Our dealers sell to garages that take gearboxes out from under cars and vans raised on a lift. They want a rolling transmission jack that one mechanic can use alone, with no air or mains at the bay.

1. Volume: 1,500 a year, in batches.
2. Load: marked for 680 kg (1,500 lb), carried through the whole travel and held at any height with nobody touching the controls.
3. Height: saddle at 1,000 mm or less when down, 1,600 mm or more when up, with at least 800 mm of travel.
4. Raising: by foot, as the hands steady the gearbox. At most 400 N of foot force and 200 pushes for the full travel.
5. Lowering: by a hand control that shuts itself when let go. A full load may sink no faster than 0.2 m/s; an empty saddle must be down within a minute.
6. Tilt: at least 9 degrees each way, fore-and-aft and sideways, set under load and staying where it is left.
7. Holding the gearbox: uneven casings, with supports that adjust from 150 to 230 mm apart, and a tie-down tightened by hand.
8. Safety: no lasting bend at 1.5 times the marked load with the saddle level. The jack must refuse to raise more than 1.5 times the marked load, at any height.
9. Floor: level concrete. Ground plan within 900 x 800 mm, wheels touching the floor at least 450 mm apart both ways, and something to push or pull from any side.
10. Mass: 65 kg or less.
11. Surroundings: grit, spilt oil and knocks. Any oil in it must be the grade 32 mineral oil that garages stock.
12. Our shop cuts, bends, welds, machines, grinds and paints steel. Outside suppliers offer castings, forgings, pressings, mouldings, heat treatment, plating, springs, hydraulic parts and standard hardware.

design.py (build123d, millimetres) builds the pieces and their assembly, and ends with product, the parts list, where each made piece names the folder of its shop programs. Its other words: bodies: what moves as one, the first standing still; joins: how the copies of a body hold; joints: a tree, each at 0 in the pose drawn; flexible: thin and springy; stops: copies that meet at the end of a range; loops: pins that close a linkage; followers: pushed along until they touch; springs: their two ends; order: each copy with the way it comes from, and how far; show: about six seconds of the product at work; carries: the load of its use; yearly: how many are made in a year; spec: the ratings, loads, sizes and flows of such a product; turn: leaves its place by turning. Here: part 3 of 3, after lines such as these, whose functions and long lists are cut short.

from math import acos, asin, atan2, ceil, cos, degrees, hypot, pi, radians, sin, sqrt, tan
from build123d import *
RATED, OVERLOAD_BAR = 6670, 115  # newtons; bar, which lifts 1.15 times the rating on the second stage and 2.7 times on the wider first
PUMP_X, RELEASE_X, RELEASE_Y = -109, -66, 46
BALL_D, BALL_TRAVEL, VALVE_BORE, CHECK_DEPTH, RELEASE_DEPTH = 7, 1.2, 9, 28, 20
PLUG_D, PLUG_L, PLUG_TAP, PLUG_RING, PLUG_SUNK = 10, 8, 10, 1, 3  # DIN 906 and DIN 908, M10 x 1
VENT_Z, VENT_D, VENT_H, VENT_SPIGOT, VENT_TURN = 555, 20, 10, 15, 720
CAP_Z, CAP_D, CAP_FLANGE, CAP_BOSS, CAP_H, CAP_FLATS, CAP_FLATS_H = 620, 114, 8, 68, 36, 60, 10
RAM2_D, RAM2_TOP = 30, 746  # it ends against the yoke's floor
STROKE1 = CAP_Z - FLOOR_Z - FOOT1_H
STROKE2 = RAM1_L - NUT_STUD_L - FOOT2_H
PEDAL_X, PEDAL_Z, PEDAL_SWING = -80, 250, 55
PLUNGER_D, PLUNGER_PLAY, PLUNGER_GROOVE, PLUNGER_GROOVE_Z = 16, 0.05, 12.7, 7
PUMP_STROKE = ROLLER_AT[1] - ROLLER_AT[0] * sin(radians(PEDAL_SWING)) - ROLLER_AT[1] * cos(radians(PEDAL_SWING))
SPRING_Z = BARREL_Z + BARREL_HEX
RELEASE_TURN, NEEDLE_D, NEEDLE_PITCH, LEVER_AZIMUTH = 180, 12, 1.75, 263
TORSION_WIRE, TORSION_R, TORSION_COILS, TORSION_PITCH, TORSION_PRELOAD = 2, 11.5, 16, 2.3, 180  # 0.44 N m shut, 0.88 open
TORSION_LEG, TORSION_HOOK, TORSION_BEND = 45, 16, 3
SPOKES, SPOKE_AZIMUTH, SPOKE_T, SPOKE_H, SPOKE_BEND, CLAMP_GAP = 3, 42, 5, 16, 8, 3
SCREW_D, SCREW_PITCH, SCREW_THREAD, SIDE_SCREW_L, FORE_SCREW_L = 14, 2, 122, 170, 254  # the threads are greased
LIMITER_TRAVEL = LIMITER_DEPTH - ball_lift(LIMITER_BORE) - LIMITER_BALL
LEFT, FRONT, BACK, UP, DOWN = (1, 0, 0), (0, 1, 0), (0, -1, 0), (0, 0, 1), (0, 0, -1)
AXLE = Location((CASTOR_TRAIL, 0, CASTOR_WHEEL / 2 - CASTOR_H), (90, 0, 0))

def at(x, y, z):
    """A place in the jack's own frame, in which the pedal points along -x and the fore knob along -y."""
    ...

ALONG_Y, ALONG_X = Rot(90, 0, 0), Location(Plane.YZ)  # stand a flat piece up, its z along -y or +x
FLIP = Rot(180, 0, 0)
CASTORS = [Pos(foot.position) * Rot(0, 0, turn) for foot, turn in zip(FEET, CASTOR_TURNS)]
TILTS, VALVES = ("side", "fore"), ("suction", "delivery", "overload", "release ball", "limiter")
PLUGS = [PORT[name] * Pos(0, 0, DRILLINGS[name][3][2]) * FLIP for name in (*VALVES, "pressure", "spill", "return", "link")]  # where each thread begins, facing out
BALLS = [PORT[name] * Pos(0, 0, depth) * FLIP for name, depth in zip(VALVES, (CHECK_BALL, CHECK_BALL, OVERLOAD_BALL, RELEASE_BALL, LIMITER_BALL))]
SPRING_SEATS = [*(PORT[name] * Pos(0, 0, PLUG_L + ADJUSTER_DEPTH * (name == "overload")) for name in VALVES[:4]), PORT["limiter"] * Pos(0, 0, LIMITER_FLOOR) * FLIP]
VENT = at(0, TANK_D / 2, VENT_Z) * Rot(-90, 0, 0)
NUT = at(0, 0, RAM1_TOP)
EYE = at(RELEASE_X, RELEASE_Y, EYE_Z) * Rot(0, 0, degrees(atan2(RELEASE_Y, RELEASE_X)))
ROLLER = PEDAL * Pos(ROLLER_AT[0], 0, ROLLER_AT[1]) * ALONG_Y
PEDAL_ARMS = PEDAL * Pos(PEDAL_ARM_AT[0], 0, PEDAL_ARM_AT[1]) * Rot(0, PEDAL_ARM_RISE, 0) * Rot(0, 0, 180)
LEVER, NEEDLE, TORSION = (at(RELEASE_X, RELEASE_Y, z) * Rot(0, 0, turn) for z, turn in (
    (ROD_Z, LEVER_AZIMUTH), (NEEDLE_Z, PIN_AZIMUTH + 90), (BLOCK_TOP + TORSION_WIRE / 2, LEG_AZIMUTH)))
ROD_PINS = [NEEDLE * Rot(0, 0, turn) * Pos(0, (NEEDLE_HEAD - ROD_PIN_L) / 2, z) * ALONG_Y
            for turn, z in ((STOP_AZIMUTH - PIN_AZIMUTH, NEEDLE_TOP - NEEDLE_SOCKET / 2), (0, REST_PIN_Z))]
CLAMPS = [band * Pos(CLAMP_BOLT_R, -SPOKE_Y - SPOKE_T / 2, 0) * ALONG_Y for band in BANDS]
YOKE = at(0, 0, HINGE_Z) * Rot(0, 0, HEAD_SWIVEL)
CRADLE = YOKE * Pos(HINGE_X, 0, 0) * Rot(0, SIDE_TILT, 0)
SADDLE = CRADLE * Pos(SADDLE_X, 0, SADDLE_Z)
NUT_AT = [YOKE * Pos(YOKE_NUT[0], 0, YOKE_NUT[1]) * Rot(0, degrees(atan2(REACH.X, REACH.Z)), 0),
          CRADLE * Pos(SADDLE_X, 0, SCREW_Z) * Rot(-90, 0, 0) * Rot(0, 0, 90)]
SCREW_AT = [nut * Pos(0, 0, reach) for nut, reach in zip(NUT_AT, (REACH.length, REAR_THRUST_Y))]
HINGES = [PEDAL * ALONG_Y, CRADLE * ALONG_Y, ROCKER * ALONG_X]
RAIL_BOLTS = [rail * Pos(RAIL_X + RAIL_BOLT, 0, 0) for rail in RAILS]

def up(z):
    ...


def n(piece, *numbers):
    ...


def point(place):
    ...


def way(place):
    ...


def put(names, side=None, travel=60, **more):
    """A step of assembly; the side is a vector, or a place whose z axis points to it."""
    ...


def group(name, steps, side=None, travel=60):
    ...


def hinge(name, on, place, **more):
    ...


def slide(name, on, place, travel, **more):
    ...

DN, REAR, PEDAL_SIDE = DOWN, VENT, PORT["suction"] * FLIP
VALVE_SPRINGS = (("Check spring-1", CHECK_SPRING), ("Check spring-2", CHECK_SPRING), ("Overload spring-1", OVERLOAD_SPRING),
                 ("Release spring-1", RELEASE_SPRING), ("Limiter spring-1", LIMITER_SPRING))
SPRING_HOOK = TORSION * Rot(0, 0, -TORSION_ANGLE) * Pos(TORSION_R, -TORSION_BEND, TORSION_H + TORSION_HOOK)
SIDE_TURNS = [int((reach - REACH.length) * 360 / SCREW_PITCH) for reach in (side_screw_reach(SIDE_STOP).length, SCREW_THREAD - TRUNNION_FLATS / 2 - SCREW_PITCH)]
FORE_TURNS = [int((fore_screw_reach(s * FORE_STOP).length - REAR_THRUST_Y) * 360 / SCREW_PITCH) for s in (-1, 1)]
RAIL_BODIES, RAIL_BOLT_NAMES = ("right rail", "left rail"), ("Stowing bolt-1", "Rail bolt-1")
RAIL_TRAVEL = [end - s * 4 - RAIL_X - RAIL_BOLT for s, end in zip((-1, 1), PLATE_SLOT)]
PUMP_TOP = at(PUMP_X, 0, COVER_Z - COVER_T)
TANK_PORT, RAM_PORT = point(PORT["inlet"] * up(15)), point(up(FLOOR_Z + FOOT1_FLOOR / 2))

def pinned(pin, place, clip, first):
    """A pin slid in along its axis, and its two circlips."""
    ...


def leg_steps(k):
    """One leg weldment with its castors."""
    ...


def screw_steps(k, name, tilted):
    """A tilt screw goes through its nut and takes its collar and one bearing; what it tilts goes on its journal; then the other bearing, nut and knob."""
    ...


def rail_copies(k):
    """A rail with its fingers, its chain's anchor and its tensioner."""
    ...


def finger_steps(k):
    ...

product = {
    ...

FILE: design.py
    "bodies": {
        "frame": ["Base block-1"],
        **{valve: n("Valve ball", k + 1) for k, valve in enumerate(VALVES)},
        "vent": ["Breather plug-1"],
        "first stage": ["First ram-1", "First ram foot-1", "Ram nut ring-1", "Ram nut-1", "Second ram seal-1", "Guide bush-1", "Second ram wiper-1", "Bleed ring-1", "Bleed screw-1"],
        "second stage": ["Second ram-1", "Second ram foot-1", "Socket-1", "Lock screw-1", "Yoke-1", *n("Yoke rib", 1, 2), "Hinge pin-2", *n("Pin circlip", 3, 4)],
        "plunger": ["Plunger-1", "Plunger O-ring-1", "Spring cover-1", "Pin circlip-7", "Pump spring-1"],
        "pedal": ["Pedal bridge-1", *n("Pedal cheek", 1, 2), *n("Pedal arm", 1, 2), "Tread-1", "Roller pin-1", *n("Roller circlip", 1, 2)],
        "roller": ["Roller-1"],
        "release": ["Release needle-1", "Needle O-ring-1", "Release rod-1", *n("Rod pin", 1, 2), "Lever grip-1"],
        **{f"{part} {k}": n(piece, k) for k in range(1, 5) for part, piece in (("swivel", "Castor fork"), ("wheel", "Castor wheel"))},
        "side tilt": [*n("Cradle cheek", 1, 2), *n("Cradle web", 1, 2), "Hinge pin-3", *n("Pin circlip", 5, 6)],
        "fore tilt": ["Saddle plate-1", *n("Plate lug", 1, 2), *n("Plate rib", 1, 2)],
        "right rail": [*rail_copies(1), "Stowing bolt-1", "Right chain-1", "Wing nut-3"],
        "left rail": [*rail_copies(2), "Rail bolt-1", "Left chain-1"],
        **{f"{t} nut": n("Nut trunnion", k) + n("Trunnion circlip", 2 * k - 1, 2 * k) for k, t in enumerate(TILTS, 1)},
        **{f"{t} thrust": n("Thrust trunnion", k) + n("Thrust circlip", 2 * k - 1, 2 * k) + n("Bearing housing washer", 2 * k - 1, 2 * k) for k, t in enumerate(TILTS, 1)},
        **{f"{t} screw": [*n(t.title() + " screw"), *n("Bearing shaft washer", 2 * k - 1, 2 * k),
                          *(f"{piece}-{k}" for piece in ("Collar nut", "Thrust washer", "Thrust nut", "Knob", "Knob pin"))] for k, t in enumerate(TILTS, 1)},
    },
    "joins": [
        # MIG welds
        *[[a, b, "weld"] for a, others in {
            "Reservoir-1": ["Base block-1", "Vent boss-1", "Rod eye-1", *n("Pedal lug", 1, 2)],
            **{f"Pedal arm-{k}": [f"Pedal cheek-{k}", "Tread-1"] for k in (1, 2)},
            "Pedal bridge-1": n("Pedal cheek", 1, 2),
            **{f"Leg bar-{k}": n("Right leg arm", k) + n("Left leg arm", k) + n("Bolt sleeve", 2 * k - 1, 2 * k) for k in (1, 2)},
            **{f"{hand} leg arm-{k}": n("Foot", 2 * k - j) for k in (1, 2) for hand, j in (("Right", 1), ("Left", 0))},
            "Ring-1": n("Spoke", 1, 2, 3),
            "Yoke-1": ["Socket-1", *n("Yoke rib", 1, 2)],
            **{f"Cradle web-{k}": n("Cradle cheek", 1, 2) for k in (1, 2)},
            **{f"Plate rib-{k}": n("Plate lug", 1, 2) for k in (1, 2)},
            "Saddle plate-1": n("Plate lug", 1, 2) + n("Plate rib", 1, 2)}.items() for b in others],
        *[[a, b, "press"] for a, b in (
            ("Strainer-1", "Base block-1"), ("Lever grip-1", "Release rod-1"), ("Knob pin-1", "Side screw-1"), ("Knob pin-2", "Fore screw-1"),
            ("Rod pin-1", "Release needle-1"), ("Rod pin-1", "Release rod-1"), ("Rod pin-2", "Release needle-1"), ("Guide bush-1", "Ram nut-1"),
            ("Hinge pin-1", "Pedal lug-1"), ("Hinge pin-2", "Yoke-1"), ("Hinge pin-3", "Cradle web-2"), ("Roller pin-1", "Pedal cheek-1"))],
        # These seals are sprung into grooves, which hold them by their walls
        *[[a, b, "press"] for a, b in (("Cap O-ring-1", "Top cap-1"), ("First ram seal-1", "Top cap-1"), ("Second ram seal-1", "Ram nut-1"))],
        # Thread locker on the rams' end stops and the tilt screws' collars, and sealant on the taper plugs
        *[[a, b, "glue"] for a, b in (
            ("First ram foot-1", "First ram-1"), ("Second ram foot-1", "Second ram-1"), ("Ram nut-1", "First ram-1"),
            ("Collar nut-1", "Side screw-1"), ("Collar nut-2", "Fore screw-1"), *((plug, "Base block-1") for plug in n("Gallery plug", 1, 2, 3)))],
        *[[f"Spoke-{k}", "Reservoir-1", "clamp"] for k in range(1, SPOKES + 1)],
        *[[f"{clip}-{k}", pin, "snap"] for clip, pins in (
            ("Roller circlip", n("Roller pin", 1, 1)), ("Pin circlip", [*n("Hinge pin", 1, 1, 2, 2, 3, 3), "Plunger-1"]),
            ("Trunnion circlip", n("Nut trunnion", 1, 1, 2, 2)), ("Thrust circlip", n("Thrust trunnion", 1, 1, 2, 2))) for k, pin in enumerate(pins, 1)],
        *[[f"Hook nut-{k}", f"Hook post-{k}", "rests"] for k in (1, 2)],  # the hooks hang slack until a chain pulls on them
        ["Right chain-1", "Chain bolt-1", "linked"], ["Left chain-1", "Chain bolt-2", "linked"],  # the end link is clamped under the bolt's head
    ],
    "joints": [
        slide("first stage", "frame", up(CAP_Z), [0, STROKE1], holds_by="load"),
        {**slide("second stage", "first stage", NUT, {"slide": [0, STROKE2], "turn": [-180, 180]}, holds_by="load"), "type": "turn-slide"},
        hinge("pedal", "frame", HINGES[0], range=[0, PEDAL_SWING]),
        hinge("roller", "pedal", ROLLER),
        slide("plunger", "frame", PUMP_TOP, [-PUMP_STROKE, 0]),
        *[slide(valve, "frame", ball, [0, BALL_TRAVEL], holds_by="load") for valve, ball in zip(VALVES[:4], BALLS)],
        slide("limiter", "frame", BALLS[4] * FLIP, [0, LIMITER_TRAVEL], holds_by="load"),
        {**hinge("release", "frame", LEVER, range=[-RELEASE_TURN, 0]), "type": "screw", "pitch": NEEDLE_PITCH},
        {**hinge("vent", "frame", VENT, range=[0, 360 * PLUG_L], comes_out=True), "type": "screw", "pitch": 1},  # taken right out, it is the filler
        # The screws set the tilts: 10.4 degrees to the left and 14.4 to the right, 13.5 fore and aft
        hinge("side tilt", "second stage", CRADLE * Rot(-90, 0, 0)),
        hinge("fore tilt", "side tilt", HINGES[2]),
        # A slackened rail can also swing about its one bolt
        *[slide(RAIL_BODIES[k], "fore tilt", RAIL_BOLTS[k] * ALONG_X, RAIL_TRAVEL, holds_by=[f"Rail-{k + 1}", "Saddle plate-1"]) for k in (0, 1)],
        *[joint for t, on, nut, screw, turns in zip(TILTS, ("second stage", "side tilt"), NUT_AT, SCREW_AT, (SIDE_TURNS, FORE_TURNS)) for joint in (
            hinge(f"{t} nut", on, nut * ALONG_Y),
            {**hinge(f"{t} screw", f"{t} nut", nut, range=turns), "type": "screw", "pitch": SCREW_PITCH},
            hinge(f"{t} thrust", f"{t} tilt", screw * ALONG_Y))],
        *[joint for k, castor in enumerate(CASTORS, 1) for joint in (hinge(f"swivel {k}", "frame", castor), hinge(f"wheel {k}", f"swivel {k}", castor * AXLE))],
    ],
    "loops": [{"between": [f"{t} screw", f"{t} thrust"], "at": point(screw * up(z)), "axis": way(screw)} for t, screw in zip(TILTS, SCREW_AT) for z in (-8, 8)],
    "followers": [{"joint": "plunger", "between": ["Plunger-1", "Roller-1"], "toward": 1},
                  {"joint": "release ball", "between": ["Valve ball-4", "Release needle-1"], "toward": -1}],
    "stops": [{"joint": joint, "at": at, "between": [a, b]} for joint, at, a, b in (
        ("first stage", 0, "First ram foot-1", "Base block-1"), ("first stage", STROKE1, "First ram foot-1", "Top cap-1"),
        ("second stage.slide", 0, "Second ram foot-1", "First ram foot-1"), ("second stage.slide", STROKE2, "Second ram foot-1", "Ram nut-1"),
        ("pedal", 0, "Pedal cheek-1", "Reservoir-1"), ("plunger", -PUMP_STROKE, "Plunger-1", "Base block-1"),
        ("release", -RELEASE_TURN, "Rod pin-1", "Reservoir-1"), ("release", 0, "Rod pin-2", "Reservoir-1"),
        ("side screw", SIDE_TURNS[0], "Cradle cheek-1", "Yoke-1"),  # at the other end the nut meets the thread's run-out
        *[("fore screw", end, "Plate lug-1", cheek) for end, cheek in zip(FORE_TURNS, n("Cradle cheek", 2, 1))],
        *[(rail, end, bolt, "Saddle plate-1") for rail, bolt in zip(RAIL_BODIES, RAIL_BOLT_NAMES) for end in RAIL_TRAVEL],
        ("vent", 0, "Breather plug-1", "Plug ring-7"), ("limiter", 0, "Valve ball-5", "Screw plug-5"), ("limiter", LIMITER_TRAVEL, "Valve ball-5", "Base block-1"),
        *[(valve, 0, f"Valve ball-{k}", "Base block-1") for k, valve in enumerate(VALVES[:4], 1)])],
    "springs": [{"copy": "Pump spring-1", "from": ["frame", point(at(PUMP_X, 0, SPRING_Z))], "to": ["plunger", point(PUMP_TOP)]},
                {"copy": "Lever spring-1", "from": ["frame", point(TORSION * Pos(TORSION_R, TORSION_LEG, 0))], "to": ["release", point(SPRING_HOOK)]},
                *[{"copy": copy, "from": ["frame", point(seat)], "to": [valve, point(seat * up(sizes[3]))]} for (copy, sizes), valve, seat in zip(VALVE_SPRINGS, VALVES, SPRING_SEATS)]],
    "order": [
        put("Base block-1"), put("Reservoir-1", UP), put("Vent boss-1", REAR), put(n("Pedal lug", 1, 2), PEDAL_SIDE), put("Rod eye-1", EYE * ALONG_X),
        put("Strainer-1", UP, 520),
        *[put(copy, ball) for k, ball in enumerate(BALLS[:4], 1) for copy in (f"Valve ball-{k}", VALVE_SPRINGS[k - 1][0])],
        put("Limiter spring-1", BALLS[4]), put("Valve ball-5", BALLS[4]), put("Overload adjuster-1", REAR),
        *[put(n(piece, k), port) for k, port in enumerate(PLUGS[:6], 1) for piece in ("Plug ring", "Screw plug")],
        put("Plug ring-7", REAR), put("Breather plug-1", REAR), *[put(n("Gallery plug", k), port) for k, port in enumerate(PLUGS[6:], 1)],
        put("Cylinder ring-1", UP, 520), put("Cylinder-1", UP, 520), put("Cylinder ring-2", UP),
        # The rams are built on the bench, where the first foot's flats hold the tube while the ram nut is tightened
        *group("rams", [
            put("Second ram-1"),
            *group("ram nut", [put("Ram nut-1"), put("Ram nut ring-1", DN), put("Second ram seal-1", DN), put("Guide bush-1", UP), put("Second ram wiper-1", UP),
                               put("Bleed ring-1", REAR), put("Bleed screw-1", REAR)], DN, 600),
            put("Second ram foot-1", DN), put("First ram-1", DN, 550),
            *group("cap", [put("Top cap-1"), put("Cap O-ring-1", DN), put("First ram seal-1", DN), put("First ram wiper-1", UP)], DN, 550),
            put("First ram foot-1", DN)], UP, 520),
        put("Barrel ring-1", UP), put("Pump barrel-1", UP), put("Pump spring-1", UP, 90),
        *group("plunger", [put("Plunger-1"), put("Spring cover-1", UP), put("Pin circlip-7", UP), put("Plunger O-ring-1", DN)], UP, 120),
        *group("pedal", [put("Pedal bridge-1"), put(n("Pedal cheek", 1, 2), DN), put(n("Pedal arm", 1, 2), PEDAL_ARMS * ALONG_X), put("Tread-1", UP), put("Roller-1", DN),
                         *pinned("Roller pin-1", ROLLER, "Roller circlip", 1)], UP, 70),
        *pinned("Hinge pin-1", HINGES[0], "Pin circlip", 1),
        put("Lever spring-1", REAR), *group("needle", [put("Release needle-1"), put("Needle O-ring-1", DN)], UP, 80),
        put("Release rod-1", UP, 280), put("Rod pin-1", ROD_PINS[0], 25), put("Rod pin-2", ROD_PINS[1] * FLIP, 45), put("Lever grip-1", LEVER * ALONG_X, 70),
        *leg_steps(1), *leg_steps(2),
        *group("handle", [put("Ring-1"), put(n("Spoke", 1, 2, 3), UP)], UP, 180),
        *[step_ for k, clamp in enumerate(CLAMPS, 1) for step_ in (put(n("Clamp bolt", k), clamp, 22), put(n("Clamp nut", k), clamp * FLIP, 12))],
        *group("head", [
            put("Yoke-1"), put("Socket-1", DN), put(n("Yoke rib", 1, 2), UP),
            *pinned("Nut trunnion-1", NUT_AT[0] * ALONG_Y, "Trunnion circlip", 1),
            *screw_steps(1, "Side screw-1", [
                *group("cradle", [put("Cradle cheek-1"), put(n("Cradle web", 1, 2), UP), put("Cradle cheek-2", REAR),
                                  *pinned("Nut trunnion-2", NUT_AT[1] * ALONG_Y, "Trunnion circlip", 3),
                                  *pinned("Thrust trunnion-1", SCREW_AT[0] * ALONG_Y, "Thrust circlip", 1)], SCREW_AT[0]),
                *pinned("Hinge pin-2", HINGES[1], "Pin circlip", 3)]),
            *screw_steps(2, "Fore screw-1", [
                {"group": "plate", "steps": [put("Saddle plate-1"), put(n("Plate rib", 1, 2), DN), put(n("Plate lug", 1, 2), DN),
                                             *pinned("Thrust trunnion-2", SCREW_AT[1] * ALONG_Y, "Thrust circlip", 3)]},
                put("@plate", path=[list(SCREW_AT[1].z_axis.direction * 62), list(SADDLE.z_axis.direction * 110)]),
                *pinned("Hinge pin-3", HINGES[2], "Pin circlip", 5)])], UP),
        put("Lock screw-1", YOKE * Rot(-90, 0, 0)),
        put(n("Rail", 1, 2), SADDLE), put(list(RAIL_BOLT_NAMES), SADDLE), put(n("Washer", 1, 2), SADDLE * FLIP), put(n("Nut", 1, 2), SADDLE * FLIP),
        *[step_ for k in range(1, 5) for step_ in finger_steps(k)],
        put("Right chain-1", in_place="threaded"), put("Left chain-1", in_place="threaded"), put("Wing nut-3", SADDLE * FLIP),
    ],
    "show": [
        {"move": {"vent": VENT_TURN}, "seconds": 0.3},
        {"move": {"pedal": PEDAL_SWING, "first stage": STROKE1 / 2}, "seconds": 0.5}, {"move": {"pedal": 0}, "seconds": 0.3},
        {"move": {"pedal": PEDAL_SWING, "first stage": STROKE1}, "seconds": 0.5}, {"move": {"pedal": 0}, "seconds": 0.3},
        {"move": {"pedal": PEDAL_SWING, "second stage.slide": STROKE2}, "seconds": 0.7}, {"move": {"pedal": 0}, "seconds": 0.3},
        {"move": {"side screw": SIDE_TURNS[1], "fore screw": FORE_TURNS[1], "second stage.turn": 30}, "seconds": 1},
        {"move": {"side screw": 0, "fore screw": 0, "second stage.turn": 0}, "seconds": 0.7},
        {"move": {"release": -RELEASE_TURN}, "seconds": 0.4}, {"move": {"second stage.slide": 0}, "seconds": 0.6}, {"move": {"first stage": 0}, "seconds": 0.6},
        {"move": {"release": 0}, "seconds": 0.2},
    ],
    "carries": [{"on": ["Saddle plate-1"], "newtons": RATED}],
    "spec": {
        "grams": 58000,
        "work": [{"drive": "pedal", "by": "foot", "out": "plunger", "travel": round(PUMP_STROKE, 1), "newtons": round(RATED * (PLUNGER_D / RAM2_D) ** 2)}],
        "loads": [{"joint": "pedal", "newtons": 400}, *[{"in": copy, "bar": OVERLOAD_BAR} for copy in ("Cylinder-1", "First ram-1", "Pump barrel-1")]],
        "flows": [{"of": "hydraulic oil", "bar": OVERLOAD_BAR, "in": TANK_PORT, "out": RAM_PORT,
                   "open": {"suction": BALL_TRAVEL, "delivery": BALL_TRAVEL}, "shut": {"suction": 0, "delivery": 0}},
                  {"of": "hydraulic oil", "bar": OVERLOAD_BAR, "in": RAM_PORT, "out": TANK_PORT, "open": {"release": -RELEASE_TURN}, "shut": {"release": 0}}],
    },
}
